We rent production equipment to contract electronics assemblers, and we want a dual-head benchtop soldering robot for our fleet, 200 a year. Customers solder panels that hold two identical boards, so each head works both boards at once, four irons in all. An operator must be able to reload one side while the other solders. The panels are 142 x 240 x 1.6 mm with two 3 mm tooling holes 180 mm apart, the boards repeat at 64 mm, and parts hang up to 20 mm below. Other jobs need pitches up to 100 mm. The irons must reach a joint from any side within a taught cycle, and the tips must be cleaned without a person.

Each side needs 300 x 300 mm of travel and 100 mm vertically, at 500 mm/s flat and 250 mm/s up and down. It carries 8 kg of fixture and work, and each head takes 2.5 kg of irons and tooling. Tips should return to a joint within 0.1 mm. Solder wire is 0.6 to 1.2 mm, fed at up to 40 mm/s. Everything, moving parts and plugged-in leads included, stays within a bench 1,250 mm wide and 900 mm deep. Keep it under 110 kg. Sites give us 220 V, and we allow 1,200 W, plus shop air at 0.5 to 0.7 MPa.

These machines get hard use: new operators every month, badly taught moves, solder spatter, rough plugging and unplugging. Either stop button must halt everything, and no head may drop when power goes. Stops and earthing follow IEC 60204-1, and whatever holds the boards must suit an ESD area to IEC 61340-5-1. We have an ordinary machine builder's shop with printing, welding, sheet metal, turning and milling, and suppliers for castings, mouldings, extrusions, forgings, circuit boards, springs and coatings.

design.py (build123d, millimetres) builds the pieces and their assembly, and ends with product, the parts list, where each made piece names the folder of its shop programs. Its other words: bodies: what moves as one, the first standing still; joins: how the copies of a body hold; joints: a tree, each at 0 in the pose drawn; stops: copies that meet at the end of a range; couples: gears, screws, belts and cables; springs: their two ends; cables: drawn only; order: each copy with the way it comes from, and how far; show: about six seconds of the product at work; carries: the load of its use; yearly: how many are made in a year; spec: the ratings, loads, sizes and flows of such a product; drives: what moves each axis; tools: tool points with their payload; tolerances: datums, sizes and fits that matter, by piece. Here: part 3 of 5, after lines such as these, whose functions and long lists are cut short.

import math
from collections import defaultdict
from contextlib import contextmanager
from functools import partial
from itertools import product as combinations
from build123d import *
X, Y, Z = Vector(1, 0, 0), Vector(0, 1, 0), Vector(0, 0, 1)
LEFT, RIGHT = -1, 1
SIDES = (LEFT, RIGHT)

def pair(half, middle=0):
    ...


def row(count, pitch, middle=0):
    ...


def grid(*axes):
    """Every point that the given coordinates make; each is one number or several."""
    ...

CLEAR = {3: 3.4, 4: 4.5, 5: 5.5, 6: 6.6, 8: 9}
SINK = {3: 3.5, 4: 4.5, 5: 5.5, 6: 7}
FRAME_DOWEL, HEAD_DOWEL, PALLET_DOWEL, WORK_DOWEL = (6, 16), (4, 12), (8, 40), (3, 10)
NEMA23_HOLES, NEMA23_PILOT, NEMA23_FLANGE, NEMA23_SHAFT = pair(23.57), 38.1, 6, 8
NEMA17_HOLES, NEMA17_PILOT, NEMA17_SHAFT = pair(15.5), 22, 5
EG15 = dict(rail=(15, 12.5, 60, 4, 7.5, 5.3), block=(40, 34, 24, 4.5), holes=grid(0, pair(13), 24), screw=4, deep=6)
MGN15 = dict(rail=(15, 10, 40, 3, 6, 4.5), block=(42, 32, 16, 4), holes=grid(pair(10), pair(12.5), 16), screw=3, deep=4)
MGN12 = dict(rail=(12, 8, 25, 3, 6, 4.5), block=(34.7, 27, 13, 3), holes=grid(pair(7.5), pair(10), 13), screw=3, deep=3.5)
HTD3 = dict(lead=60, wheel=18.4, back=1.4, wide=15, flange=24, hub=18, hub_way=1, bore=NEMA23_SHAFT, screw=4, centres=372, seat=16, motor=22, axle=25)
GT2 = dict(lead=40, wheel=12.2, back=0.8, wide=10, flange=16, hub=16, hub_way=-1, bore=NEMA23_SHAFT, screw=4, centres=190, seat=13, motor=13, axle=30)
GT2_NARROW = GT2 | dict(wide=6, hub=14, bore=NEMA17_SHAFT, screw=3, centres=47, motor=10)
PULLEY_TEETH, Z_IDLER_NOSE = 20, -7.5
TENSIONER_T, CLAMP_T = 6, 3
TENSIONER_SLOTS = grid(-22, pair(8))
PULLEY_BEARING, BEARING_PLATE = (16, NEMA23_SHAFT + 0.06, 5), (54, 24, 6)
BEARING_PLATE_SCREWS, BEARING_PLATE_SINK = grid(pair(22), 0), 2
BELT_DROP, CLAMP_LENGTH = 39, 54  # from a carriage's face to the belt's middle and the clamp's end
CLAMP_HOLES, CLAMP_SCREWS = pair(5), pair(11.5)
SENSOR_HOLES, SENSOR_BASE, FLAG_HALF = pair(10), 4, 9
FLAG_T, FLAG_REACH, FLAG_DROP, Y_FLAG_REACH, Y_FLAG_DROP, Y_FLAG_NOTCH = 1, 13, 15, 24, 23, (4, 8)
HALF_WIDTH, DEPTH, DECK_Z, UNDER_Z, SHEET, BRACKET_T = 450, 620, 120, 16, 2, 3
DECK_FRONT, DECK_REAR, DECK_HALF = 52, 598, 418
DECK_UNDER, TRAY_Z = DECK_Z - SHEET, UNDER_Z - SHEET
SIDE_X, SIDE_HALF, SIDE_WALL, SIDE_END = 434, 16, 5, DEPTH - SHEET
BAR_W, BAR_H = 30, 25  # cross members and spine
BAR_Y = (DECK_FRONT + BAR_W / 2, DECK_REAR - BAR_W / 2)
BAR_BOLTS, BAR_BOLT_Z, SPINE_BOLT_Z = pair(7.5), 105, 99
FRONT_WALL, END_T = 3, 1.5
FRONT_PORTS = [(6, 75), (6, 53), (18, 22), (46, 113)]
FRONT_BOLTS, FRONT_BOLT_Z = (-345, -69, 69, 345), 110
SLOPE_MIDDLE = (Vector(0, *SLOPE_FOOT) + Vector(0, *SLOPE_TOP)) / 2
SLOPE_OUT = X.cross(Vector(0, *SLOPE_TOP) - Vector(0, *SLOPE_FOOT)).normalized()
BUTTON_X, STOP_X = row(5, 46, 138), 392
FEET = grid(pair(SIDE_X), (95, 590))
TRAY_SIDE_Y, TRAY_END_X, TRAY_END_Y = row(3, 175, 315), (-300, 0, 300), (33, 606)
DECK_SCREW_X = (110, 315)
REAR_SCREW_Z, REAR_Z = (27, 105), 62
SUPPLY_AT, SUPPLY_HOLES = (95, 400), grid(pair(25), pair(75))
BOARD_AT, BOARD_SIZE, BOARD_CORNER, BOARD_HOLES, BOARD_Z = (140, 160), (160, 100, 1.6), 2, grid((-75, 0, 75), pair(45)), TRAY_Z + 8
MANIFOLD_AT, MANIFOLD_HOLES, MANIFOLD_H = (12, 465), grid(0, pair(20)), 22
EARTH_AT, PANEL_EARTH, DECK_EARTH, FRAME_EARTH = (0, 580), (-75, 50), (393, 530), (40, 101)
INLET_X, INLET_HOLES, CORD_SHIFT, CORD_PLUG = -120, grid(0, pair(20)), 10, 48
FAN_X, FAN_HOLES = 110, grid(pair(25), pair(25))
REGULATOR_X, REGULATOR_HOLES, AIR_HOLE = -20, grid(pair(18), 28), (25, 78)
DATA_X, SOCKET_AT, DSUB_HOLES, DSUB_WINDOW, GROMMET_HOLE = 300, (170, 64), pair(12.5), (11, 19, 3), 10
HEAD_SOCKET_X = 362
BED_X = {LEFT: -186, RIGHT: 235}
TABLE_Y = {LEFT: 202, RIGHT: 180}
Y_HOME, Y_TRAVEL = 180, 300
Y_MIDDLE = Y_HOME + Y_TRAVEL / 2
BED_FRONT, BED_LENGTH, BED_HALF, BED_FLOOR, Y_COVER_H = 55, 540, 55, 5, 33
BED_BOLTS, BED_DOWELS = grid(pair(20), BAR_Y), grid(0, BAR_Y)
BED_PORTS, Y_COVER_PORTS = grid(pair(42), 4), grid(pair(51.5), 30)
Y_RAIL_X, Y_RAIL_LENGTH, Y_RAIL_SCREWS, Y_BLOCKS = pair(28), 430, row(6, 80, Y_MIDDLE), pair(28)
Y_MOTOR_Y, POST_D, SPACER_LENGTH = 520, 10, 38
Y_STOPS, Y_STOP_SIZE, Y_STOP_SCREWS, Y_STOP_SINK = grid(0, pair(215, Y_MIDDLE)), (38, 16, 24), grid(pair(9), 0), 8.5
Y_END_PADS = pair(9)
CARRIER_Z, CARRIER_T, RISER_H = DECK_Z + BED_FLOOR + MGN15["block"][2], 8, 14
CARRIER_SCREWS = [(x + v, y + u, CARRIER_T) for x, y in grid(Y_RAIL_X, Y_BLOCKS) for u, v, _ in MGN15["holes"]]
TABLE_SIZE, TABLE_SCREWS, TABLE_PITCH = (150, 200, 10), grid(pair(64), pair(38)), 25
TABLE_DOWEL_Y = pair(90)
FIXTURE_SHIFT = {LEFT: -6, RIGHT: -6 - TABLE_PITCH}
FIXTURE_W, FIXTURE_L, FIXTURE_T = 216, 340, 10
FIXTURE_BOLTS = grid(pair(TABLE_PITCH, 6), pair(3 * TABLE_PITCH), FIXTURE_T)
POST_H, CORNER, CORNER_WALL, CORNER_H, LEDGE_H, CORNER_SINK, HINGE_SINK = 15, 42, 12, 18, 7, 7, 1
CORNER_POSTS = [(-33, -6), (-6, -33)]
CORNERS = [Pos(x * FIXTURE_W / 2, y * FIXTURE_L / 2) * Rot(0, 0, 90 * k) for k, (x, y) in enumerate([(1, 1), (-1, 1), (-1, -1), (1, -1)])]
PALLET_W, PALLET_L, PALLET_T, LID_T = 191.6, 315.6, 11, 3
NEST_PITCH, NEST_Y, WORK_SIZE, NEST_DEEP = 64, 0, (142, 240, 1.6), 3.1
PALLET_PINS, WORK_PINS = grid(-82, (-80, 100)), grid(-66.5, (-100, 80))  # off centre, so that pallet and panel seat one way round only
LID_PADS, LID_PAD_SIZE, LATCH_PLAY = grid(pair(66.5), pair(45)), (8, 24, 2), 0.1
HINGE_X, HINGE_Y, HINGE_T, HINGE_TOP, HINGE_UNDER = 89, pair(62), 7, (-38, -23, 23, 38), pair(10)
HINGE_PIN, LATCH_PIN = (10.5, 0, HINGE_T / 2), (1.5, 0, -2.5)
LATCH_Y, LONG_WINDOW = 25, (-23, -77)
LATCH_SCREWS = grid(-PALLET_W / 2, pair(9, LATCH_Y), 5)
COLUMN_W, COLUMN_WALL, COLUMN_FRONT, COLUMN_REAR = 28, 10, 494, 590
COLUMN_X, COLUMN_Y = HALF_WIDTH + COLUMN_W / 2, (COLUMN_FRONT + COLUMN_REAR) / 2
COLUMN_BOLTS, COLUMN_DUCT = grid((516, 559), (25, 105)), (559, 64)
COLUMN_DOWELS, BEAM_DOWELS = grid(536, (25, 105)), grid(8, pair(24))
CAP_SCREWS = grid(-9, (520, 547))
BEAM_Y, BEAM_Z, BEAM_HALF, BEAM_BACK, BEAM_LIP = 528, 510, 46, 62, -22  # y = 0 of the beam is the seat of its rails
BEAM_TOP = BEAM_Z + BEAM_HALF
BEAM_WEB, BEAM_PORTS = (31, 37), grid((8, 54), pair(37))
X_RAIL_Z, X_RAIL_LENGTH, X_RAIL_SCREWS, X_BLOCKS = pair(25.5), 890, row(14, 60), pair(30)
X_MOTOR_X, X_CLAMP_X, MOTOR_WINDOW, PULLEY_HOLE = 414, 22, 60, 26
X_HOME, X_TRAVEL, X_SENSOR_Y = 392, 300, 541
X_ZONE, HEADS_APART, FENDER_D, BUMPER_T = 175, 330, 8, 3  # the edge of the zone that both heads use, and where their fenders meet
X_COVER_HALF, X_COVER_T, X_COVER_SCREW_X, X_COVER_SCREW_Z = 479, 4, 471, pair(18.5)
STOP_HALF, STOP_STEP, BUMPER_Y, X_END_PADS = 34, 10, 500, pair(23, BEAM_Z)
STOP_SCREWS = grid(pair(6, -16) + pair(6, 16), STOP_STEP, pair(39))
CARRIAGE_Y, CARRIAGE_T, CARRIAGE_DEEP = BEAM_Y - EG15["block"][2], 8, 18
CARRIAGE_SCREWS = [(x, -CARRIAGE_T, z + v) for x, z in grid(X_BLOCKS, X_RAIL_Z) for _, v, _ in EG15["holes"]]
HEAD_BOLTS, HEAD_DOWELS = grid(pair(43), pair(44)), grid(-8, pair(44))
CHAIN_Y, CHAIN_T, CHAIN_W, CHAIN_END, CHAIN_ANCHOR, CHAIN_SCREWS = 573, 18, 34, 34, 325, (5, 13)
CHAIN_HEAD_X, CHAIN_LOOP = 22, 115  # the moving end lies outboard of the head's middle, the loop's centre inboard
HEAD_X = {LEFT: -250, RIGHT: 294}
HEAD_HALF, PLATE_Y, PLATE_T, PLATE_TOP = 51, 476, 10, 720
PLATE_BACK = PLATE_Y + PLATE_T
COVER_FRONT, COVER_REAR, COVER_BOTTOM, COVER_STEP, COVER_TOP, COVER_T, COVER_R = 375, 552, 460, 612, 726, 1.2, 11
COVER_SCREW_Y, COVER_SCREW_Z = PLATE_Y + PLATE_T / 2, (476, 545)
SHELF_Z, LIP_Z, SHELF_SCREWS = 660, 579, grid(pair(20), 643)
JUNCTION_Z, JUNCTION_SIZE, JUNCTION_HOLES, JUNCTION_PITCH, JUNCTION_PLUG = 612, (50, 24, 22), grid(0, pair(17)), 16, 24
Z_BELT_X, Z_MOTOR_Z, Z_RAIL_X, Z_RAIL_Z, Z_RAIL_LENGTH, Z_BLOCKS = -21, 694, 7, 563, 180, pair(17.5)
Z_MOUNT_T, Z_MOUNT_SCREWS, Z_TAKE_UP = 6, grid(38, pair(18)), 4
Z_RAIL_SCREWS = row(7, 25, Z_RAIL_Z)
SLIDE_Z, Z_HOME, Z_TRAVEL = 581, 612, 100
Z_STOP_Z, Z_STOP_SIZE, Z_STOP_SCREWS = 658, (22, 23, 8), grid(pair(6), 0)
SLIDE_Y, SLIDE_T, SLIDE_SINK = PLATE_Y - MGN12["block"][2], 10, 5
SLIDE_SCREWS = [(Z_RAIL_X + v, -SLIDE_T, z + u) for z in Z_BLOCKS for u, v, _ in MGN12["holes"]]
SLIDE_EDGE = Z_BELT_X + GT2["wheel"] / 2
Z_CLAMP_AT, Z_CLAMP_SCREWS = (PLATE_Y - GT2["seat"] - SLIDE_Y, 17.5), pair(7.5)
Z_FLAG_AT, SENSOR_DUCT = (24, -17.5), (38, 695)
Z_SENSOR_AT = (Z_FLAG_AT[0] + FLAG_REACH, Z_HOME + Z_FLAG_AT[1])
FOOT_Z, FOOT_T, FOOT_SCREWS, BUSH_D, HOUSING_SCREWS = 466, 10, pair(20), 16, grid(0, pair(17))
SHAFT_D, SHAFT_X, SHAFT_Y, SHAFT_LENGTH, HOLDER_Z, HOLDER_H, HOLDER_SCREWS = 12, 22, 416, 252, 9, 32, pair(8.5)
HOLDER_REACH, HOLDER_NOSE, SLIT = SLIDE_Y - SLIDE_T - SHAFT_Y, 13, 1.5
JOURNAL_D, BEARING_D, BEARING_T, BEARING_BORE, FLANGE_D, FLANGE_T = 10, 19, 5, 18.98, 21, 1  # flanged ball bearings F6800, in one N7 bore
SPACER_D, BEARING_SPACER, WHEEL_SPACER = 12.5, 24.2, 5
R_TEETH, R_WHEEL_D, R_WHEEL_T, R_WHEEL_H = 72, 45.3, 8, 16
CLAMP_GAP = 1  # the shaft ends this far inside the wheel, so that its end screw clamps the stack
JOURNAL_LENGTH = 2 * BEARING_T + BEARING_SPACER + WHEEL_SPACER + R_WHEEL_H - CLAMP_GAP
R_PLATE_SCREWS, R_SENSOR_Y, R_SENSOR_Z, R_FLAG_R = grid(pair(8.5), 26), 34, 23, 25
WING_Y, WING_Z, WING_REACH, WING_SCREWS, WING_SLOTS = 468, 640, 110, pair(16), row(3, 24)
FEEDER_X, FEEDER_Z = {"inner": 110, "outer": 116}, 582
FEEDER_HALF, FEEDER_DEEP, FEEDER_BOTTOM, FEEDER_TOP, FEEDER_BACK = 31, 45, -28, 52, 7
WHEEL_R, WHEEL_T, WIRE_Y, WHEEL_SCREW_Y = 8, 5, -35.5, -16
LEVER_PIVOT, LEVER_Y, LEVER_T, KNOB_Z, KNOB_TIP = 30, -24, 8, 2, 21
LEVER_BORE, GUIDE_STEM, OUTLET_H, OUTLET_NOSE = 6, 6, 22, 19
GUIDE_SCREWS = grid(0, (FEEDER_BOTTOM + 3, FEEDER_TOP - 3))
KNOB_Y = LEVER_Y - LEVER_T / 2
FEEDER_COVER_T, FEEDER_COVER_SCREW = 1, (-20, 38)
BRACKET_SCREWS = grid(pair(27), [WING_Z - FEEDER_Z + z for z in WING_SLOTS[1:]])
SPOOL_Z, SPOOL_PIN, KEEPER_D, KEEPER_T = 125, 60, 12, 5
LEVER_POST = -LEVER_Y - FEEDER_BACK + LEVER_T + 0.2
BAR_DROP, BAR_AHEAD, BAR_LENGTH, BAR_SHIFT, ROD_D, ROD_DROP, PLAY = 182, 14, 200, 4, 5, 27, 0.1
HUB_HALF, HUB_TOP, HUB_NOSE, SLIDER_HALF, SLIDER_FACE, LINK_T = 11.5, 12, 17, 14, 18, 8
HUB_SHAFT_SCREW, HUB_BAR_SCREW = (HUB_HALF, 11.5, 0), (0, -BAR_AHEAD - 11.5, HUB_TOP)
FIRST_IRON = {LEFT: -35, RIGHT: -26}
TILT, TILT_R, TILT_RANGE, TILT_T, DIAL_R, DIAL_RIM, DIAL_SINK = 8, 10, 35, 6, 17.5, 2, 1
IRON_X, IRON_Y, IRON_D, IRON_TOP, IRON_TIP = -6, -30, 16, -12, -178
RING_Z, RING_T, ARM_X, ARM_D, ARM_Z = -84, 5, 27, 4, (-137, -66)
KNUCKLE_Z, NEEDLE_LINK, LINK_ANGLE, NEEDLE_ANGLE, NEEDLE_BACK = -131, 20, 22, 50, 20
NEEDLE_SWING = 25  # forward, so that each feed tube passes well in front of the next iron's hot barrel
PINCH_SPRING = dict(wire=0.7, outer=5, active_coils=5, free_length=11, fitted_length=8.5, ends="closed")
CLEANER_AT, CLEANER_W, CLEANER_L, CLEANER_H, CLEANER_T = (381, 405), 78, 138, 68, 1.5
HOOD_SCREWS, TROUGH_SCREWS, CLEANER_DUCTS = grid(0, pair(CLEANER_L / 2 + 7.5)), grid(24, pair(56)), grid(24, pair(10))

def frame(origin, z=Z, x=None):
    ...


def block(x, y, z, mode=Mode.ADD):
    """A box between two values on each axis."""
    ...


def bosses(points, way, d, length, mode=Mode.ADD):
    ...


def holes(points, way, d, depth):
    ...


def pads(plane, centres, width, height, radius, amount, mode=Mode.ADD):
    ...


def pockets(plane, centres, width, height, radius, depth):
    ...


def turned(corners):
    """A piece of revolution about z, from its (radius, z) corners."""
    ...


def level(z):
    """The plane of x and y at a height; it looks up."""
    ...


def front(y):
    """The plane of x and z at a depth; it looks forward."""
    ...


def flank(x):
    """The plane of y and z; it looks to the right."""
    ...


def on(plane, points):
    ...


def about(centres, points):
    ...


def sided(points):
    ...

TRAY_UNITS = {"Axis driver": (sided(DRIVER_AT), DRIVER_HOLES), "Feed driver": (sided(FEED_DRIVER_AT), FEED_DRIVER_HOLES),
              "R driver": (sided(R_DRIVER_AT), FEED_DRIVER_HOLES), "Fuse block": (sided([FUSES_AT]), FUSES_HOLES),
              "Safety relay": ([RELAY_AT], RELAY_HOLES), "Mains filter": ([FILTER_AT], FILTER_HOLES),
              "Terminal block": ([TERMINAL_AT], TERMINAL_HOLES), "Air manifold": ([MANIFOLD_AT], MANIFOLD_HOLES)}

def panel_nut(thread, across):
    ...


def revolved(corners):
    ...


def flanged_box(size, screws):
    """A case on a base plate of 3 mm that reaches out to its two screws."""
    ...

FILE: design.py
def make_air_manifold():
    return flanged_box((44, 30, MANIFOLD_H), MANIFOLD_HOLES)


def make_mains_inlet():
    with BuildPart() as inlet:
        pads(level(0), [(0, 0)], 56, 48, 8, 3)
        pads(level(0), [(0, 0)], 47, 27, 1, -28)
        pockets(level(3), [(-CORD_SHIFT, 0)], 17, 24, 2, 16)
        pads(level(3), [(16, 0)], 10, 17, 1, 3)
        holes(on(level(0), INLET_HOLES), Z, CLEAR[3], 3)
    return inlet.part


def make_cord_plug():  # IEC 60320 C13
    with BuildPart() as plug:
        pads(level(-13), [(0, 0)], 17, 24, 2, 18)
        pads(level(5), [(0, 0)], 20, 27, 4, 25)
        turned([(3.5, 30), (7, 30), (4.5, CORD_PLUG), (3.5, CORD_PLUG)])
    return plug.part


def make_fan():
    with BuildPart() as fan:
        pads(level(0), [(0, 0)], 60, 60, 4, -15)
        holes([(0, 0, 0)], -Z, 57, 15)
        bosses([(0, 0, 0)], -Z, 26, 14)
        block(pair(29), pair(2), (-3, 0))
        block(pair(2), pair(29), (-3, 0))
        holes(on(level(0), FAN_HOLES), -Z, CLEAR[4], 15)
    return fan.part


def make_air_regulator():
    with BuildPart() as regulator:
        pads(level(0), [(0, 28)], 46, 12, 2, 2)
        block(pair(12.5), (10, 36), (0, 30))
        bosses([(0, -45, 17)], Y, 22, 92)
        holes(on(level(0), REGULATOR_HOLES), Z, CLEAR[4], 2)
    return regulator.part


def grommet(hole, wall):
    neck, bore = hole / 2, hole / 2 - 1.9
    return revolved([(bore, 2), (neck + 2, 2), (neck + 2, 0), (neck, 0), (neck, -wall), (neck + 0.7, -wall), (neck - 0.5, -wall - 2), (bore, -wall - 2)])


def make_grommet():
    return grommet(GROMMET_HOLE, SHEET)


def make_deck_grommet():
    return grommet(GROMMET_HOLE, SHEET + CLEANER_T)


def make_data_socket():
    return revolved([(0, -12), (8, -12), (8, 0), (9.5, 0), (9.5, 12), (7.5, 12), (7.5, 30), (4, 36), (0, 36)])


def make_socket_nut():
    return panel_nut(16, 19)


def make_pendant_socket():
    with BuildPart() as socket:
        pads(level(0), [(0, 0)], 31, 12.5, 1, 1)
        pads(level(-8), [(0, 0)], 17, 9, 2, 22)
        holes(grid(DSUB_HOLES, 0, 0), Z, 3.2, 1)
    return socket.part


# Where each copy goes, in the order of assembly

PLACES, BODIES = defaultdict(list), defaultdict(list, frame=[])
JOINS, JOINTS, COUPLES, DRIVES, SPRINGS, STOPS, TOOLS, CABLES, ORDER = ([] for _ in range(9))
BENCHES, CARRIERS, SCREWS = [ORDER], ["frame"], {}
SCREW_STANDARDS = {"Cap": "ISO4762", "Button": "ISO7380", "Countersunk": "ISO10642", "Set": "ISO4026"}
WORLD, MIRRORED = Location(), {RIGHT: Location(), LEFT: Rot(0, 180, 0)}
HALF_TURN = {RIGHT: Location(), LEFT: Rot(0, 0, 180)}
NAMED, NUMBER = {LEFT: "left", RIGHT: "right"}, {LEFT: 1, RIGHT: 2}


def spot(place, point=(0, 0, 0)):
    return [round(v, 3) for v in (place * Pos(point)).position]


def heading(place, way):
    return [round(v, 6) for v in (place * Pos(way)).position - place.position]


@contextmanager
def body(name):
    """What is fitted meanwhile moves as one."""
    CARRIERS.append(name)
    yield name
    CARRIERS.pop()


@contextmanager
def group(name, way, travel=40):
    """What is fitted meanwhile is built aside, and then goes in as one."""
    BENCHES.append([])
    yield
    steps = BENCHES.pop()
    BENCHES[-1].append({"group": name, "steps": steps})
    step(["@" + name], way, travel)


def copy(piece, place, carrier=None):
    PLACES[piece].append(place)
    name = f"{piece}-{len(PLACES[piece])}"
    BODIES[carrier or CARRIERS[-1]].append(name)
    return name


def step(names, way, travel):
    """way: the side that the copies come from, the moves from their place outward, or how they are formed in place."""
    if isinstance(way, tuple):
        how = {"path": [list(move) for move in way]}
    else:
        how = {"in_place": way} if isinstance(way, str) else {"from": list(way), "travel": travel}
    first = not any("put" in earlier for earlier in BENCHES[-1])
    BENCHES[-1].append({"put": names, **({} if first else how)})
    return names


def fit_all(piece, places, way=Z, travel=40):
    return step([copy(piece, place) for place in places], way, travel)


def fit(piece, place, way=Z, travel=40):
    return fit_all(piece, [place], way, travel)[0]


def screws(kind, d, length, place, points, way, sunk=0, locked=False, approach=2):
    """Screws that are driven along way, with their heads bearing at the points or sunk beyond them."""
    piece = f"{kind} screw M{d}x{length}" + ", thread lock" * locked
    SCREWS[piece] = {"bought": f"{SCREW_STANDARDS[kind]} M{d}x{length}", "finish": "blackened steel" if kind in ("Cap", "Set") else "stainless steel"}
    return fit_all(piece, [place * frame(Vector(p) + way * sunk, -way) for p in points], heading(place, -way), length + max(sunk, 0) + approach)


def join(a, b, how):
    JOINS.append([a, b, how])


def clinch(piece, sheet, place, points, way):
    """Nuts, studs or standoffs that are pressed into a sheet's bare holes before it is fitted; their own z points along way."""
    comes_from = way if piece.startswith("Clinch") else -way
    for fastener in fit_all(piece, [place * frame(p, way) for p in points], heading(place, comes_from), 14):
        join(fastener, sheet, "press")


def dowels(dowel, holder, place, points, way, proud=None):
    """Dowels that are pressed in along way at the points, and stand proud by half their length unless that is given."""
    d, length = dowel
    piece, proud = f"Dowel {d}x{length}", length / 2 if proud is None else proud
    SCREWS[piece] = {"bought": f"ISO2338 {d}x{length}"}
    for pin in fit_all(piece, [place * frame(Vector(p) - way * proud, way) for p in points], heading(place, -way), length + 4):
        join(pin, holder, "press")


def stick_bumper(seat, place, way, travel=10):
    join(fit("Bumper", place, way, travel), seat, "glue")  # self-adhesive


def stick_end_pads(seat, points, facing, along, way):
    for pad in fit_all("End pad", [frame(p, facing, along) for p in points], way, 12):
        join(pad, seat, "glue")  # self-adhesive


def earth_stud(sheet, point, way):
    """Its seat is masked from the coat."""
    clinch("Earth stud", sheet, WORLD, [point], way)
    fit("Nut", frame(Vector(point) + way * SHEET, way), way, 14)


def joint(name, kind, parent, place, axis=Z, **more):
    JOINTS.append({"name": name, "type": kind, "on": parent, "moves": more.pop("moves", name), "at": spot(place), "axis": heading(place, axis), **more})


def depth_in_tree(link):
    return max((1 + depth_in_tree(other) for other in JOINTS if other["moves"] == link["on"]), default=0)


def motor_with_pulley(axis, belt, drive, pieces):
    """The drive's frame lies in the belt's middle on the motor's axis, with x along the belt and z toward the motor."""
    with group(f"{axis} motor", heading(drive, Z), 70):
        motor = fit_motor(axis, belt, drive, pieces)
        with body(f"{axis} pulley"):
            wheel = fit(pieces[2], drive * frame((0, 0, 0), Z * belt["hub_way"], X), heading(drive, -Z), 40)
        lock_pulley(axis, belt, drive)
    return motor, wheel


def fit_motor(axis, belt, drive, pieces):
    face = drive * Pos(0, 0, belt["motor"]) * Rot(180, 0, 0)
    joint(f"{axis} pulley", "hinge", CARRIERS[-1], drive)
    return step([copy(pieces[0], face), copy(pieces[1], face, f"{axis} pulley")], heading(drive, Z), 60)


def lock_pulley(axis, belt, drive):
    with body(f"{axis} pulley"):
        screws("Set", belt["screw"], 5, drive, [(belt["bore"] / 2 + 4.5, 0, belt["hub_way"] * (belt["wide"] / 2 + 5))], -X, locked=True)


def loop_belt(piece, drive):
    return fit(piece, drive, "wound")


def lock_tensioner(belt, drive):  # it slides 6.5 in its slots, and is tightened once the belt is taut; no joint
    screws("Cap", 4, 12, drive * Pos(-belt["centres"], 0, 0), on(level(belt["seat"] - TENSIONER_T), TENSIONER_SLOTS), Z)


def steady_pulley(axis, place, length, locked=False):
    """The outer bearing of a motor's shaft, in its plate; the plate's z points to the side that its screws come from."""
    way, thick = heading(place, Z), BEARING_PLATE[2]
    with group(f"{axis} outer bearing", way):
        plate = fit("Bearing plate", place)
        join(fit("Pulley bearing", place * Pos(0, 0, (thick - PULLEY_BEARING[2]) / 2), way, 10), plate, "press")
    screws("Cap", 4, length, place, on(level(thick), BEARING_PLATE_SCREWS), -Z, BEARING_PLATE_SINK, locked)


def tensioned_idler(axis, belt, drive, pieces):
    place = drive * Pos(-belt["centres"], 0, 0)
    fit("Tensioner", place * Pos(0, 0, belt["seat"] - TENSIONER_T), heading(drive, -Z), 60)
    wheel, _ = step([copy(pieces[0], place, f"{axis} idler"), copy(pieces[1], place)], heading(drive, -Z), 60)
    screws("Cap", 5, belt["axle"], place, [(0, 0, belt["seat"] - belt["axle"] - 0.5)], Z, locked=True)
    joint(f"{axis} idler", "hinge", CARRIERS[-1], place)
    return wheel


def close_belt_clamp(place):
    plate = place * frame((0, HTD3["wheel"] / 2 + HTD3["back"], BELT_DROP), Y, X)
    fit("Clamp plate", plate, heading(plate, Z), 10)
    screws("Button", 3, 10, plate, grid(0, CLAMP_SCREWS, CLAMP_T), -Z, locked=True)


def belt_axis(axis, belt, sense, motor, wheel, idler, loop, clamp, torque, speed, **more):
    """Ratings: the motor's holding torque at the pulley, and half of it on the move."""
    force = round(torque * 2000 * math.pi / belt["lead"])
    COUPLES.append({"follows": f"{axis} pulley", "drive": axis, "ratio": -sense * 360 / belt["lead"], "between": [wheel, clamp], "belt": loop})
    COUPLES.append({"follows": f"{axis} idler", "drive": f"{axis} pulley", "between": [idler, wheel], "belt": loop})
    DRIVES.append({"joint": axis, "by": motor, "rated": force // 2, "peak": force, "speed": speed, **more})


def home_sensor(place, screw=10):
    fit("Home sensor", place, heading(place, Z))
    screws("Cap", 3, screw, place, grid(0, SENSOR_HOLES, SENSOR_BASE), -Z)


def home_flag(piece, place):
    fit(piece, place, heading(place, Z), 25)
    screws("Button", 3, 6, place, grid(CLAMP_HOLES, 0, FLAG_T), -Z, locked=True)


def build_base():
    fit("Spine", Pos(0, sum(BAR_Y) / 2, DECK_UNDER))
    for end, y in zip(SIDES, BAR_Y):
        fit("Cross member", Pos(0, y, DECK_UNDER), Y * end)
        screws("Cap", 6, 40, WORLD, [(0, y + end * BAR_W / 2, SPINE_BOLT_Z)], Y * -end)
    screws("Button", 4, 8, WORLD, [(FRAME_EARTH[0], BAR_Y[1] - BAR_W / 2, FRAME_EARTH[1])], Y)  # the frame's earth
    for side in SIDES:
        rail = fit(f"Side profile {NAMED[side]}", Pos(side * SIDE_X, 0, 0), X * side)
        screws("Cap", 6, 35, WORLD, grid(side * HALF_WIDTH, [y + v for y in BAR_Y for v in BAR_BOLTS], BAR_BOLT_Z), X * -side, SINK[6])
        join(fit("Slot strip", Pos(side * SIDE_X, 0, DECK_Z), Z, 10), rail, "snap")
        socket = frame((side * HALF_WIDTH, *SOCKET_AT), X * side, Z)
        fit("Pendant socket", socket, X * side)
        screws("Button", 3, 6, socket, grid(DSUB_HOLES, 0, 1), -Z)
    with group("front panel", -Y, 60):
        fit("Front profile", WORLD)
        slope = frame(SLOPE_MIDDLE, SLOPE_OUT, X)
        buttons = [slope * Pos(side * x, 0, 0) for side in SIDES for x in BUTTON_X]
        fit_all("Push button", buttons, SLOPE_OUT)
        fit_all("Button nut", [place * Pos(0, 0, -FRONT_WALL) for place in buttons], -SLOPE_OUT, 60)
        for side in SIDES:
            place = slope * Pos(side * STOP_X, 0, 0)
            step([copy("Stop collar", place), copy("Stop button", place)], SLOPE_OUT, 30)
            fit("Stop contacts", place * Pos(0, 0, -FRONT_WALL), -SLOPE_OUT, 60)
            fit("Front cap", Pos(side * (HALF_WIDTH - END_T / 2), 0, 0), X * side)
            screws("Button", 4, 8, WORLD, on(flank(side * HALF_WIDTH), FRONT_PORTS), X * -side)
    screws("Cap", 5, 40, WORLD, grid(FRONT_BOLTS, DECK_FRONT + BAR_W, FRONT_BOLT_Z), -Y)
    with group("rear panel", Y, 60):
        build_rear_panel()
    screws("Button", 5, 10, WORLD, grid(pair(SIDE_X), DEPTH, REAR_SCREW_Z), -Y)
    fit_all("Foot", [Pos(x, y, 0) for x, y in FEET], -Z, 20)


def raise_column(side):
    dowels(FRAME_DOWEL, f"Side profile {NAMED[side]}-1", WORLD, on(flank(side * HALF_WIDTH), COLUMN_DOWELS), X * -side)
    fit(f"Column {NAMED[side]}", Pos(side * COLUMN_X, 0, 0), X * side)
    bolts = on(flank(side * DECK_HALF), COLUMN_BOLTS)
    fit_all("Column washer", [frame(bolt, X * -side) for bolt in bolts], X * -side, 10)
    screws("Cap", 8, 45, WORLD, bolts, X * side, -1.6)


def build_rear_panel():
    def rear(x):
        return frame((x, DEPTH, REAR_Z), Y, -X)

    panel = fit("Rear panel", Pos(0, DEPTH, 0))
    clinch("Clinch nut M3", panel, rear(INLET_X), on(level(-SHEET), INLET_HOLES), -Z)
    clinch("Clinch nut M4", panel, rear(REGULATOR_X), on(level(-SHEET), REGULATOR_HOLES), -Z)
    clinch("Clinch nut M4", panel, WORLD, grid(TRAY_END_X, TRAY_END_Y[1], UNDER_Z + SHEET), Z)
    earth_stud(panel, (PANEL_EARTH[0], DEPTH, PANEL_EARTH[1]), -Y)
    join(fit("Grommet", frame((AIR_HOLE[0], DEPTH, AIR_HOLE[1]), Y), Y, 10), panel, "snap")
    fit("Mains inlet", rear(INLET_X), Y)
    screws("Button", 3, 8, rear(INLET_X), on(level(3), INLET_HOLES), -Z)
    fit("Air regulator", rear(REGULATOR_X), Y)
    screws("Button", 4, 8, rear(REGULATOR_X), on(level(2), REGULATOR_HOLES), -Z)
    fit("Fan", rear(FAN_X) * Pos(0, 0, -SHEET), -Y)
    screws("Button", 4, 22, rear(FAN_X), on(level(0), FAN_HOLES), -Z, locked=True)
    fit_all("Nut", [rear(FAN_X) * frame(p, -Z) for p in on(level(-SHEET - 15), FAN_HOLES)], -Y, 12)
    for side in SIDES:
        for piece, x in (("Data socket", DATA_X), ("Head socket", HEAD_SOCKET_X)):
            fit(piece, rear(side * x), Y)
            fit("Socket nut", rear(side * x) * Pos(0, 0, -SHEET), -Y)

def build_tray():
    """The machine stands on trestles. Every lead is plugged in from below, and then the tray shuts the base."""
    with group("electrics", -Z, 90):
        tray, posts = fit("Tray", Pos(0, 0, TRAY_Z)), about(sided([BOARD_AT]), BOARD_HOLES)
        clinch("Standoff", tray, WORLD, on(level(TRAY_Z), posts), Z)
        clinch("Clinch nut M3", tray, WORLD, on(level(TRAY_Z), [hole for unit in TRAY_UNITS.values() for hole in about(*unit)]), -Z)
        earth_stud(tray, (*EARTH_AT, TRAY_Z), Z)
        fit_all("Motion board", [Pos(x, y, BOARD_Z) for x, y in sided([BOARD_AT])])
        screws("Button", 3, 6, WORLD, on(level(BOARD_Z + BOARD_SIZE[2]), posts), -Z)
        fit_all("Power supply", [Pos(x, y, UNDER_Z) for x, y in sided([SUPPLY_AT])])
        screws("Button", 4, 6, WORLD, on(level(TRAY_Z), about(sided([SUPPLY_AT]), SUPPLY_HOLES)), Z)
        for piece, (centres, pattern) in TRAY_UNITS.items():
            fit_all(piece, [Pos(x, y, UNDER_Z) for x, y in centres])
            screws("Button", 3, 8, WORLD, on(level(UNDER_Z + 3), about(centres, pattern)), -Z)
    screws("Button", 4, 8, WORLD, grid(TRAY_END_X, TRAY_END_Y, TRAY_Z) + grid(pair(SIDE_X), TRAY_SIDE_Y, TRAY_Z), Z)


def build_y_unit(side):
    axis, table, bed = f"Y{NUMBER[side]}", f"{NAMED[side]} table", Pos(BED_X[side], 0, DECK_Z)
    floor, carrier = bed * Pos(0, 0, BED_FLOOR), Pos(BED_X[side], TABLE_Y[side], CARRIER_Z)
    drive, hanger = frame((BED_X[side], Y_MOTOR_Y, CARRIER_Z - BELT_DROP), -Z, Y), carrier * frame((0, 0, 0), -Z, Y)
    with group(f"{axis} unit", Z, 120):
        fit("Y bed", bed)
        fit_all("Y rail", [floor * frame((x, Y_MIDDLE, 0), Z, Y) for x in Y_RAIL_X])
        screws("Cap", 3, 10, floor, grid(Y_RAIL_X, Y_RAIL_SCREWS, MGN15["rail"][1]), -Z, MGN15["rail"][5])
        with body(table):
            fit_all("Y block", [floor * frame((x, TABLE_Y[side] + y, 0), Z, Y) for x, y in grid(Y_RAIL_X, Y_BLOCKS)], -Y, 220)
            with group(f"{axis} carrier", Z, 80):
                fit("Y carrier", carrier)
                clamp = fit("Belt clamp", hanger, -Z)
                screws("Cap", 4, 12, carrier, grid(0, CLAMP_HOLES, CARRIER_T), -Z, SINK[4])
            screws("Cap", 3, 8, carrier, CARRIER_SCREWS, -Z, SINK[3])
        for end, (x, y) in zip(SIDES, Y_STOPS):
            stop = fit("Y stop", floor * Pos(x, y))
            stick_end_pads(stop, [(BED_X[side] + u, y - end * Y_STOP_SIZE[1] / 2, CARRIER_Z + CARRIER_T / 2) for u in Y_END_PADS], Y * -end, X, Z)
        screws("Cap", 4, 20, floor, on(level(Y_STOP_SIZE[2]), about(Y_STOPS, Y_STOP_SCREWS)), -Z, Y_STOP_SINK)
        with group(f"{NAMED[side]} deck", -Z, 70):
            panel = fit(f"Deck {NAMED[side]}", Pos(0, 0, DECK_UNDER))
            clinch("Clinch nut M3", panel, cleaner_place(side), on(level(-SHEET), HOOD_SCREWS + TROUGH_SCREWS), -Z)
            earth_stud(panel, (side * DECK_EARTH[0], DECK_EARTH[1], DECK_Z), -Z)
        idler = tensioned_idler(axis, HTD3, drive * Rot(180, 0, 0), ("Idler", "Idler race"))
        lock_tensioner(HTD3, drive * Rot(180, 0, 0))
        home_sensor(frame((BED_X[side] - Y_FLAG_REACH, Y_HOME, DECK_UNDER), -Z, Y))
        steady_pulley(axis, drive * Pos(0, 0, -HTD3["seat"]) * Rot(0, 0, 90), 10, locked=True)  # the motor then centres itself on it
        fit_all("Spacer", [drive * Pos(p) for p in grid(NEMA23_HOLES, NEMA23_HOLES, HTD3["motor"] - SPACER_LENGTH)], -Z)
        motor, wheel = motor_with_pulley(axis, HTD3, drive, ("Axis motor", "Axis rotor", "Pulley"))
        screws("Cap", 4, 50, drive, grid(NEMA23_HOLES, NEMA23_HOLES, HTD3["motor"] + NEMA23_FLANGE), -Z)
        loop = loop_belt("Belt", drive)  # it hangs on the pulley as the motor goes up, and then goes round the idler
        with body(table):
            close_belt_clamp(hanger)
            home_flag("Y home flag", hanger * Pos(0, 0, CLAMP_LENGTH) * Rot(0, 0, 180))
    screws("Cap", 5, 16, floor, on(level(0), BED_BOLTS), -Z, approach=50)
    for n, point in enumerate(on(level(0), BED_DOWELS), 1):  # once the bed is square to the beam, both are reamed together for the dowels
        dowels(FRAME_DOWEL, f"Cross member-{n}", floor, [point], -Z, 0)
    screws("Button", 4, 8, WORLD, [(side * x, BAR_Y[1], DECK_Z) for x in DECK_SCREW_X], -Z)
    for end, place in zip(SIDES, (bed * Pos(0, BED_FRONT, 0), bed * Pos(0, BED_FRONT + BED_LENGTH, 0) * Rot(0, 0, 180))):
        fit("Y end plate", place, Y * end)
        screws("Button", 4, 8, place, on(front(-END_T), BED_PORTS), Y)
        if end == LEFT:
            fit("Y cover", place)
        screws("Button", 3, 8, place, on(front(-END_T), Y_COVER_PORTS), Y)
    with body(table):
        plate = fit("Table", carrier * Pos(0, 0, RISER_H))
        top = carrier * Pos(0, 0, RISER_H + TABLE_SIZE[2])
        screws("Cap", 4, 12, top, on(level(0), TABLE_SCREWS), -Z, SINK[4])
        dowels(FRAME_DOWEL, plate, top, grid(0, TABLE_DOWEL_Y, 0), -Z)
        build_fixture(side, top * Pos(FIXTURE_SHIFT[side], 0, 0))
    joint(axis, "slide", "frame", carrier, Y, moves=table, range=[Y_HOME - TABLE_Y[side], Y_HOME + Y_TRAVEL - TABLE_Y[side]])
    belt_axis(axis, HTD3, 1, motor, wheel, idler, loop, clamp, 1.2, 500)
    TOOLS.append({"on": plate, "at": spot(top), "payload_kg": 8})


def parked(side):
    """Where a cycle ends and the work is changed: the table forward, and the head at home."""
    return {f"X{NUMBER[side]}": side * X_HOME - HEAD_X[side], f"Y{NUMBER[side]}": Y_HOME - TABLE_Y[side]}


def build_fixture(side, base):
    posts = [base * corner * Pos(x, y, FIXTURE_T) for corner in CORNERS for x, y in CORNER_POSTS]
    pallet, lid, latch = base * Pos(0, 0, FIXTURE_T + POST_H + LEDGE_H), f"{NAMED[side]} lid", f"{NAMED[side]} latch"
    hinges, catch = [pallet * Pos(HINGE_X, y, PALLET_T - HINGE_T) for y in HINGE_Y], pallet * Pos(-PALLET_W / 2, LATCH_Y, 0)
    with group(f"{NAMED[side]} fixture base", Z, 40):
        dowels(PALLET_DOWEL, fit("Fixture base", base), base, on(level(FIXTURE_T), PALLET_PINS), -Z, PALLET_DOWEL[1] - FIXTURE_T)
    screws("Cap", 5, 16, base, FIXTURE_BOLTS, -Z)
    fit_all("Fixture post", posts)
    corners = fit_all("Corner block", [base * corner * Pos(0, 0, FIXTURE_T + POST_H) for corner in CORNERS])
    screws("Cap", 4, 35, WORLD, [spot(post, (0, 0, POST_H + CORNER_H)) for post in posts], -Z, CORNER_SINK)
    with group(f"{NAMED[side]} pallet", Z, 30):
        tray, nest = fit("Pallet", pallet), pallet * Pos(0, NEST_Y, PALLET_T - NEST_DEEP)
        dowels(WORK_DOWEL, tray, nest, on(level(0), WORK_PINS), -Z, NEST_DEEP - 0.4)
        for hinge in hinges:
            step([copy("Lid hinge", hinge), copy("Lid hinge leaf", hinge, lid)], Z, 20)
        screws("Button", 3, 6, pallet, [(HINGE_X, y + v, 0) for y in HINGE_Y for v in HINGE_UNDER], Z, HINGE_SINK, locked=True)
        fit("Work panel", nest)
        with body(lid):
            with group(lid, Z, 40):
                cover = fit("Fixture lid", pallet * Pos(0, 0, PALLET_T))
                for pad in fit_all("Lid pad", [pallet * Pos(x, y, PALLET_T) for x, y in LID_PADS], -Z, 10):
                    join(pad, cover, "glue")  # self-adhesive
            screws("Button", 3, 6, pallet, [(HINGE_X, y + v, PALLET_T + LID_T) for y in HINGE_Y for v in HINGE_TOP], -Z, locked=True)
        hook = step([copy("Latch base", catch), copy("Latch hook", catch, latch)], -X, 20)
        screws("Button", 3, 8, pallet, LATCH_SCREWS, X, -2)
    for corner in corners:
        join(tray, corner, "rests")
    joint(latch, "hinge", CARRIERS[-1], catch * Pos(LATCH_PIN), -Y, range=[0, 20], holds_by=hook)
    joint(lid, "hinge", CARRIERS[-1], hinges[0] * Pos(HINGE_PIN), Y, range=[0, 91.5], holds_by="hand", after={latch: 20} | parked(side))
    STOPS.append({"joint": lid, "at": 91.5, "between": [cover, corners[0]]})  # past centre, so that it stays open


def build_bridge():
    beam = Pos(0, BEAM_Y, BEAM_Z)
    raise_column(LEFT)
    with group("beam", X, 40):
        girder = fit("Beam", beam)
        for side in SIDES:
            dowels(FRAME_DOWEL, girder, beam, on(flank(side * HALF_WIDTH), BEAM_DOWELS), X * -side)
        fit_all("X rail", [beam * frame((0, 0, z), -Y, X) for z in X_RAIL_Z], -Y)
        screws("Cap", 4, 16, beam, grid(X_RAIL_SCREWS, -EG15["rail"][1], X_RAIL_Z), Y, EG15["rail"][5])
        for side in SIDES:
            build_x_drive(side, beam)
        place = Pos(0, COLUMN_FRONT, BEAM_Z)
        stop = fit("Centre stop", place, -Y)
        screws("Cap", 3, 30, place, STOP_SCREWS, Y, locked=True)
        for side in SIDES:
            stick_end_pads(stop, grid(side * STOP_HALF, BUMPER_Y, X_END_PADS), X * side, Z, X * side)
    raise_column(RIGHT)
    for side in SIDES:
        screws("Cap", 6, 40, beam, on(flank(side * (HALF_WIDTH + COLUMN_W)), BEAM_PORTS), X * -side)
        stick_end_pads(f"Column {NAMED[side]}-1", grid(side * HALF_WIDTH, BUMPER_Y, X_END_PADS), X * -side, Z, X * -side)
        fit("Column cap", Pos(side * COLUMN_X, COLUMN_Y, BEAM_TOP + END_T / 2) * MIRRORED[side])
        screws("Button", 4, 8, WORLD, [(side * (COLUMN_X + x), y, BEAM_TOP + END_T) for x, y in CAP_SCREWS], -Z)
    fit("Beam cover", Pos(0, COLUMN_FRONT, BEAM_Z), -Y)
    screws("Countersunk", 4, 10, Pos(0, COLUMN_FRONT, BEAM_Z), grid(row(3, X_COVER_SCREW_X), -X_COVER_T, X_COVER_SCREW_Z), Y)


def build_x_drive(side, beam):
    axis, head = f"X{NUMBER[side]}", f"{NAMED[side]} head"
    drive, carriage = frame((side * X_MOTOR_X, CARRIAGE_Y + BELT_DROP, BEAM_Z), Y, X * side), Pos(HEAD_X[side], CARRIAGE_Y, BEAM_Z)
    hanger = carriage * frame((-side * X_CLAMP_X, 0, 0), Y, X * side)
    with group(f"{axis} belt", -Y, 70):
        idler = tensioned_idler(axis, HTD3, drive, ("Idler", "Idler race"))
        with body(f"{axis} pulley"):
            wheel = fit("Pulley", drive, -Y)
        loop = loop_belt("Belt", drive)
        with body(head):
            clamp = fit("Belt clamp", hanger, -Y)
            close_belt_clamp(hanger)
    motor = fit_motor(axis, HTD3, drive, ("Axis motor", "Axis rotor"))
    lock_pulley(axis, HTD3, drive)
    screws("Cap", 4, 12, drive, grid(NEMA23_HOLES, NEMA23_HOLES, HTD3["motor"] + NEMA23_FLANGE), -Z)
    lock_tensioner(HTD3, drive)
    inner = BEARING_PLATE[2] - HTD3["seat"]
    fit_all("Bearing post", [drive * Pos(x, y, inner) for x, y in BEARING_PLATE_SCREWS], -Y)
    steady_pulley(axis, drive * Pos(0, 0, inner) * Rot(180, 0, 0), 35)  # it centres itself on the shaft before its screws are tightened
    with body(head):
        fit_all("X block", [beam * frame((HEAD_X[side] + x, 0, z), -Y, X) for x, z in grid(X_BLOCKS, X_RAIL_Z)], X * side, 270)
        with group(f"{axis} carriage", -Y, 40):
            dowels(HEAD_DOWEL, fit("X carriage", carriage), carriage, on(front(-CARRIAGE_DEEP), HEAD_DOWELS), Y)
            root, nose = (carriage * frame((-side * x, BUMPER_Y - CARRIAGE_Y, 0), X * -side) for x in (HEAD_HALF, HEADS_APART / 2 - BUMPER_T))
            screws("Set", 4, 16, root, [(0, 0, 8)], -Z, locked=True)
            fender = fit("Fender", root, X * -side, 12)
            join(fit("Fender bumper", nose * Rot(180, 0, 0), X * -side, 10), fender, "glue")  # self-adhesive
        screws("Cap", 4, 8, carriage, CARRIAGE_SCREWS, Y, SINK[4])
        screws("Cap", 4, 12, hanger, grid(CLAMP_HOLES, 0, -CARRIAGE_T), Z, SINK[4])
    for x in (X_HOME, X_ZONE):
        home_sensor(Pos(side * x, X_SENSOR_Y, BEAM_TOP))
    chain_end(Pos(side * CHAIN_ANCHOR, CHAIN_Y, BEAM_TOP) * HALF_TURN[-side])
    # The heads take turns in the middle of the beam. The boards swap positions over their link and keep 3 between the fenders;
    # a zone sensor checks each head's count on its way in, and stops both if it is out. Should all that fail, the fenders take the blow.
    joint(axis, "slide", "frame", carriage, X, moves=head, range=sorted(side * x - HEAD_X[side] for x in (X_HOME - X_TRAVEL, X_HOME)))
    belt_axis(axis, HTD3, side, motor, wheel, idler, loop, clamp, 1.2, 500)


def chain_end(place):
    fit("Chain end", place)
    screws("Button", 3, 6, place, grid(CHAIN_SCREWS, 0, 2), -Z, locked=True)


def build_head(side):
    head = Pos(HEAD_X[side], 0, 0)
    with body(f"{NAMED[side]} head"):
        with group(f"Z{NUMBER[side]} unit", -Y, 140):
            build_z_unit(side, head)
        screws("Cap", 4, 12, head, on(front(PLATE_Y), about([(0, BEAM_Z)], HEAD_BOLTS)), Y, SINK[4])
        with group(f"{NAMED[side]} cover", Z, 280):
            join(fit("Z cover", head), fit("Z cover top", head), "weld")  # TIG, dressed flush
        for hand in SIDES:
            skin = hand * (HEAD_HALF + COVER_T)
            screws("Button", 3, 6, head, grid(skin, COVER_SCREW_Y, COVER_SCREW_Z), X * -hand, locked=True)
            fit("Feeder wing", head * Pos(skin, WING_Y, WING_Z) * MIRRORED[hand], X * hand)
            screws("Button", 4, 12, head, grid(skin + hand * BRACKET_T, COVER_SCREW_Y, [WING_Z + z for z in WING_SCREWS]), X * -hand, locked=True)
            build_feeder(hand, feeder_place(side, hand), side == hand == RIGHT)
    build_crossbar(side)


def build_z_unit(side, head):
    axis, carriage, plate = f"Z{NUMBER[side]}", f"{NAMED[side]} slide", head * Pos(0, PLATE_Y, 0)
    drive, slide = plate * frame((Z_BELT_X, -GT2["seat"], Z_MOTOR_Z), Y, Z), head * Pos(0, SLIDE_Y, SLIDE_Z)
    mount, axle = plate * Pos(Z_BELT_X, 0, Z_MOTOR_Z), drive * Pos(-GT2["centres"], 0, 0)
    fit("Backplate", plate)
    fit("Z rail", plate * frame((Z_RAIL_X, 0, Z_RAIL_Z), -Y, Z), -Y)
    screws("Cap", 3, 10, plate, grid(Z_RAIL_X, -MGN12["rail"][1], Z_RAIL_SCREWS), Y, MGN12["rail"][5])
    with body(carriage):
        for z in reversed(Z_BLOCKS):
            fit("Z block", plate * frame((Z_RAIL_X, 0, SLIDE_Z + z), -Y, Z), -Z, 170)
    buffer = plate * Pos(0, 0, Z_STOP_Z)
    with group(f"{axis} stop", -Y):
        stop = fit("Z stop", buffer)
        stick_bumper(stop, head * Pos(0, SLIDE_Y - SLIDE_T / 2, Z_STOP_Z - Z_STOP_SIZE[2] / 2), -Z)
    screws("Cap", 3, 30, buffer, on(front(-Z_STOP_SIZE[1]), Z_STOP_SCREWS), Y, locked=True)
    idler, _ = step([copy("Z idler", axle, f"{axis} idler"), copy("Z idler race", axle)], -Y, 60)
    screws("Cap", 5, GT2["axle"], axle, [(0, 0, Z_IDLER_NOSE)], Z, locked=True)
    joint(f"{axis} idler", "hinge", CARRIERS[-1], axle)
    with group(f"{axis} drive", -Y, 90):
        fit("Z motor mount", mount)
        motor, wheel = motor_with_pulley(axis, GT2, drive, ("Z motor", "Z rotor", "Z pulley"))
        screws("Cap", 4, 12, drive, grid(NEMA23_HOLES, NEMA23_HOLES, GT2["motor"] + NEMA23_FLANGE), -Z)
    loop = loop_belt("Z belt", drive)
    screws("Cap", 4, 16, mount, on(front(PLATE_T), Z_MOUNT_SCREWS), -Y)  # tightened in their slots once the belt is taut; no joint
    home_sensor(plate * frame((Z_SENSOR_AT[0], 0, Z_SENSOR_AT[1]), -Y, Z))
    with body(carriage):
        clamp = fit("Z slide", slide, (X, -Y * 50))
        screws("Cap", 3, 8, slide, SLIDE_SCREWS, Y, SLIDE_SINK)
        jaw = slide * frame((SLIDE_EDGE, *Z_CLAMP_AT), -X, Z)
        fit("Z clamp plate", jaw, -Y, 30)
        screws("Button", 3, 8, jaw, grid(0, Z_CLAMP_SCREWS, CLAMP_T), -Z, locked=True)
        home_flag("Home flag", slide * frame((Z_FLAG_AT[0], -SLIDE_T, Z_FLAG_AT[1]), -Y, -Z))
    foot = fit("Foot plate", plate * Pos(0, 0, FOOT_Z) * MIRRORED[side], -Y)
    screws("Cap", 4, 12, plate, grid(FOOT_SCREWS, PLATE_T, FOOT_Z), -Y, SINK[4])
    guide = head * Pos(side * SHAFT_X, SHAFT_Y, FOOT_Z + FOOT_T / 2)
    with group(f"{axis} bush", -Y, 60):
        housing = fit("Bush housing", guide)
        join(fit("Shaft bush", guide * Pos(0, 0, FOOT_T), Z, 15), housing, "press")  # s7 in H7, drawn at the nominal size
    stick_bumper(foot, head * frame((0, SLIDE_Y - SLIDE_T / 2, FOOT_Z + FOOT_T / 2), -Z), Z)
    with body(carriage):
        build_r_drive(side, slide * Pos(0, -SLIDE_T, HOLDER_Z))
    screws("Button", 4, 16, guide, on(level(-FOOT_T), HOUSING_SCREWS), Z, locked=True)
    with group(f"{axis} chain bracket", Y, 110):
        fit("Chain bracket", head * Pos(0, PLATE_BACK, 0))
        chain_end(head * Pos(side * CHAIN_HEAD_X, CHAIN_Y, SHELF_Z) * HALF_TURN[-side])
        home_flag("Home flag", head * Pos(0, X_SENSOR_Y - FLAG_REACH, LIP_Z))
        box = head * frame((0, PLATE_BACK + BRACKET_T, JUNCTION_Z), Y, X)
        fit("Junction box", box, Y, 110)
        screws("Button", 3, 5, box, on(level(3), JUNCTION_HOLES), -Z, locked=True)
    screws("Cap", 4, 10, head, on(front(PLATE_BACK + BRACKET_T), SHELF_SCREWS), -Y, locked=True)
    # Over a fixture or a cleaner, the taught program ends the stroke sooner
    joint(axis, "slide", CARRIERS[-1], slide, moves=carriage, range=[Z_HOME - Z_TRAVEL - SLIDE_Z, Z_HOME - SLIDE_Z])
    belt_axis(axis, GT2, 1, motor, wheel, idler, loop, clamp, 0.7, 250, brake=True)


def build_r_drive(side, seat):
    """It sets the side from which irons and wires meet a joint, and turns the pair into line with the cleaner."""
    axis, swivel, belt = f"R{NUMBER[side]}", f"{NAMED[side]} swivel", GT2_NARROW
    top = seat * Pos(side * SHAFT_X, -HOLDER_REACH, HOLDER_H / 2)
    spacer = top * Pos(0, 0, FLANGE_T - BEARING_T - BEARING_SPACER)
    end, face = spacer * Pos(0, 0, JOURNAL_LENGTH + CLAMP_GAP - BEARING_T), top * Pos(-side * belt["centres"], 0, 0)
    drive = face * frame((0, 0, belt["motor"]), -Z, X * -side)

    def press_bearing(place, way):
        outer, _ = step([copy("Shaft bearing", place), copy("Shaft inner ring", place, swivel)], way, 10)
        join(outer, holder, "press")

    with group(f"{axis} bearings", -Y, 60):
        holder = fit("Shaft holder", seat * MIRRORED[side])
        press_bearing(top, Z)
        step([copy("Bearing spacer", spacer, swivel)], -Z, 35)
        press_bearing(spacer * frame((0, 0, FLANGE_T - BEARING_T), -Z), -Z)  # with a flat ram over both rings, until it meets the spacer
    screws("Cap", 4, 16, seat, grid(0, -10, HOLDER_SCREWS), Y)  # tightened once a dial gauge shows the shaft within 0.03 over the stroke
    with group(f"{axis} motor", (Z * 2, -Y * 80)):
        fit(f"R plate {NAMED[side]}", top)
        home_sensor(top * frame((0, R_SENSOR_Y, R_SENSOR_Z), -Y, X), 6)
        motor = step([copy("R motor", face), copy("R rotor", face * HALF_TURN[-side], f"{axis} pulley")], -Z, 30)
        screws("Button", 3, 6, face, grid(NEMA17_HOLES, NEMA17_HOLES, SHEET), -Z, locked=True)
        pinion, = step([copy("R pulley", drive * Rot(180, 0, 0), f"{axis} pulley")], Z, 25)
        lock_pulley(axis, belt, drive)
    with body(swivel):
        fit("Wheel spacer", top * Pos(0, 0, FLANGE_T), Z, 10)
        wheel = fit("R wheel", end * Pos(0, 0, -R_WHEEL_H), -Y, 60)
        fit("Z shaft", end * Pos(0, 0, -CLAMP_GAP - SHAFT_LENGTH), -Z, 180)
    loop = loop_belt("R belt", drive)
    screws("Button", 4, 12, top, on(level(SHEET), R_PLATE_SCREWS), -Z, locked=True, approach=35)  # tightened once the belt is taut; no joint
    with body(swivel):
        fit("R flag", end, -Y, 60)
        screws("Cap", 4, 10, end, [(0, 0, SHEET)], -Z, locked=True)
        screws("Set", 4, 5, end, [(0, -JOURNAL_D / 2 - 5, -4)], Y, locked=True)
    joint(f"{axis} pulley", "hinge", CARRIERS[-1], face)
    joint(swivel, "hinge", CARRIERS[-1], top, range=[-180, 180], after=room_to_set(side))
    COUPLES.append({"follows": f"{axis} pulley", "drive": swivel, "ratio": R_TEETH / PULLEY_TEETH, "between": [pinion, wheel], "belt": loop})
    DRIVES.append({"joint": swivel, "by": motor, "rated": 0.7, "peak": 1.4, "speed": 360})


def feeder_place(side, hand):
    return Pos(HEAD_X[side] + hand * FEEDER_X["outer" if hand == side else "inner"], WING_Y - BRACKET_T, FEEDER_Z)


def build_feeder(hand, box, loaded):
    n, head = len(PLACES["Spool bracket"]) + 1, CARRIERS[-1]
    feed, lever, roller = f"feed {n}", f"pinch lever {n}", f"pinch roller {n}"
    face, wheel = (box * frame((-hand * WHEEL_R, y, 0), -Y, X * -hand) for y in (BRACKET_T, WIRE_Y))
    arm, pivot = box * frame((hand * WHEEL_R, LEVER_Y, 0), -Y, X), box * frame((hand * WHEEL_R, -FEEDER_BACK, LEVER_PIVOT), -Y)
    knob, pin = box * frame((hand * KNOB_TIP, KNOB_Y, KNOB_Z), X * hand), box * frame((0, 0, SPOOL_Z), -Y)
    seat = knob * Pos(0, 0, -PINCH_SPRING["fitted_length"])
    with group(f"feeder {n}", -Y, 130):
        motor = step([copy("Feed motor", face), copy("Feed rotor", face, feed)], Z, 0)
        fit("Spool bracket", box * Pos(0, BRACKET_T / 2, 0) * HALF_TURN[hand], -Y)
        fit(f"Feeder body {NAMED[hand]}", box, -Y)
        screws("Cap", 3, 14, face, grid(NEMA17_HOLES, NEMA17_HOLES, BRACKET_T + FEEDER_BACK), -Z)
        with body(feed):
            driver = fit("Feed wheel", wheel, -Y)
            screws("Set", 3, 4, wheel, [(NEMA17_SHAFT / 2 + 3.5, 0, WIRE_Y - WHEEL_SCREW_Y)], -X, locked=True)
        fit("Lever post", pivot, -Y)
        with body(lever):
            fit("Pinch lever", arm, -Y)
            bearing = arm * Pos(0, 0, LEVER_T + 1)
            follower, _ = step([copy("Pinch roller", bearing, roller), copy("Roller inner ring", bearing)], -Y, 30)
            screws("Cap", 5, 12, bearing, [(0, 0, 5)], -Z, locked=True)
        fit("Washer", pivot * Pos(0, 0, LEVER_POST), -Y)
        screws("Cap", 3, 30, pivot, [(0, 0, LEVER_POST + 0.5)], -Z, locked=True)
        SPRINGS.append({"copy": fit("Pinch spring", seat, (X * hand * 1.8, -Y * 30)), "from": [head, spot(knob)], "to": [lever, spot(seat)]})
        fit("Inlet guide", box * Pos(0, WIRE_Y, FEEDER_TOP), Z, 10)
        fit("Outlet guide", box * frame((0, WIRE_Y, FEEDER_BOTTOM), -Z), -Z, 22)
        screws("Set", 3, 6, box, on(front(WIRE_Y - GUIDE_STEM / 2 - 6), GUIDE_SCREWS), Y, 0.05)
        fit("Thumb screw", knob, X * hand, 20)  # turned by hand to set the pinch, and held by the spring's load; no joint
        fit("Feeder cover", box, -Y, 50)
        for way in SIDES:
            screws("Button", 3, 6, box, [(way * (FEEDER_HALF + FEEDER_COVER_T), *FEEDER_COVER_SCREW)], X * -way, locked=True)
        fit("Spool pin", pin, -Y)
        screws("Cap", 4, 10, pin, [(0, 0, -BRACKET_T)], Z, locked=True)
    screws("Button", 3, 6, box, on(front(2 * BRACKET_T), BRACKET_SCREWS), -Y, locked=True)  # set along the wing's slots; no joint
    if loaded:  # the other three pins stand empty, and take the same spool
        with body("spool"):
            step([copy(piece, pin * Pos(0, 0, 0.2)) for piece in ("Spool", "Solder coil")], -Y, 70)
        joint("spool", "hinge", head, pin)
    fit("Spool keeper", pin * Pos(0, 0, SPOOL_PIN), -Y)
    screws("Cap", 4, 12, pin, [(0, 0, SPOOL_PIN + KEEPER_T)], -Z)
    joint(feed, "hinge", head, wheel, Z * -hand)
    joint(lever, "hinge", head, pivot, Z * hand, range=[0, 4])
    joint(roller, "hinge", lever, bearing)
    COUPLES.append({"follows": roller, "drive": feed, "between": [follower, driver], "friction": True})
    DRIVES.append({"joint": feed, "by": motor, "rated": 0.3, "peak": 0.4, "speed": 360})  # 50 mm of wire a second


def hub_place(side):
    return Pos(HEAD_X[side] + side * SHAFT_X, SHAFT_Y, SLIDE_Z - BAR_DROP)


def slider_place(side, k):
    return hub_place(side) * Pos(FIRST_IRON[side] + k * NEST_PITCH, -BAR_AHEAD, 0)


def iron_number(side, k):
    return 2 * NUMBER[side] - 1 + k


def slider_ends(side, k):
    """How far a slider goes to the hub, and to its end link."""
    start = FIRST_IRON[side] + k * NEST_PITCH
    return SIDES[k] * (HUB_HALF + SLIDER_HALF) - start, side * BAR_SHIFT + SIDES[k] * (BAR_LENGTH / 2 - LINK_T - SLIDER_HALF) - start


def room_to_set(side, *sliders):
    """The head raised and clear of its station, and the given sliders at the crossbar's ends."""
    head = {f"X{NUMBER[side]}": side * 160 - HEAD_X[side], f"Z{NUMBER[side]}": 10}
    return head | {f"slider {iron_number(side, k)}": slider_ends(side, k)[1] for k in sliders}


def tilt_place(side, k):
    return slider_place(side, k) * Pos(0, -SLIDER_FACE, 0) * Rot(0, side * TILT, 0)


def needle_arm_place(side, k):
    return tilt_place(side, k) * Pos(IRON_X, IRON_Y, 0) * Rot(0, 0, side * NEEDLE_SWING)


def knuckle_places(side, k):
    """The joints at both ends of the needle's link; x runs along the rod, and back along the needle."""
    iron, first = needle_arm_place(side, k), Vector(-side * ARM_X, 0, KNUCKLE_Z)
    along = (-Z).rotate(Axis.Y, side * LINK_ANGLE)
    return iron * frame(first, -Y, Z), iron * frame(first + along * NEEDLE_LINK, -Y, Z.rotate(Axis.Y, -side * NEEDLE_ANGLE)), iron * frame(first, -Y, along)


def build_crossbar(side):
    hub, shaft, swivel = hub_place(side), f"Z shaft-{NUMBER[side]}", f"{NAMED[side]} swivel"
    bar = hub * Pos(side * BAR_SHIFT, -BAR_AHEAD, 0)

    def collar(z):
        fit("Shaft collar", hub * Pos(0, 0, z), -Z, 50)
        screws("Set", 3, 3, hub, [(0, SHAFT_D / 2 + 3, z + 4)], -Y, locked=True)

    with body(swivel):
        collar(HUB_TOP)
        with group(f"{NAMED[side]} crossbar", -Z, 45):
            clamp = fit("Hub", hub)
            crossbar = fit("Crossbar", bar * frame((-BAR_LENGTH / 2, 0, 0), X), X, 120)
            join(crossbar, clamp, "clamp")
            screws("Cap", 4, 20, hub, [HUB_BAR_SCREW], -Z)
            for k, end in enumerate(SIDES):
                with body(f"slider {iron_number(side, k)}") as slider:
                    fit("Slider", slider_place(side, k), X * end, 100)
                    lock = screws("Set", 4, 6, slider_place(side, k), [(0, 0, SHAFT_D / 2 + 6)], -Z)
                joint(slider, "slide", swivel, slider_place(side, k), X, range=sorted(slider_ends(side, k)), holds_by=[*lock, crossbar], after=room_to_set(side, 1 - k))
            fit("Steady rod", bar * frame((-BAR_LENGTH / 2, 0, -ROD_DROP), X), X, 210)
            for end in SIDES:
                link = bar * Pos(end * (BAR_LENGTH - LINK_T) / 2, 0, 0)
                fit("End link", link, X * end)
                screws("Cap", 3, 6, link, [(0, -SHAFT_D / 2 - 6, 0)], Y)
                screws("Cap", 3, 10, link, [(0, -ROD_D / 2 - 10, -ROD_DROP)], Y)
        screws("Cap", 4, 20, hub, [HUB_SHAFT_SCREW], -X)
        join(shaft, clamp, "clamp")
        collar(-22.3)  # carries the irons while the hub is loose
        for k in range(2):
            build_iron(side, k)
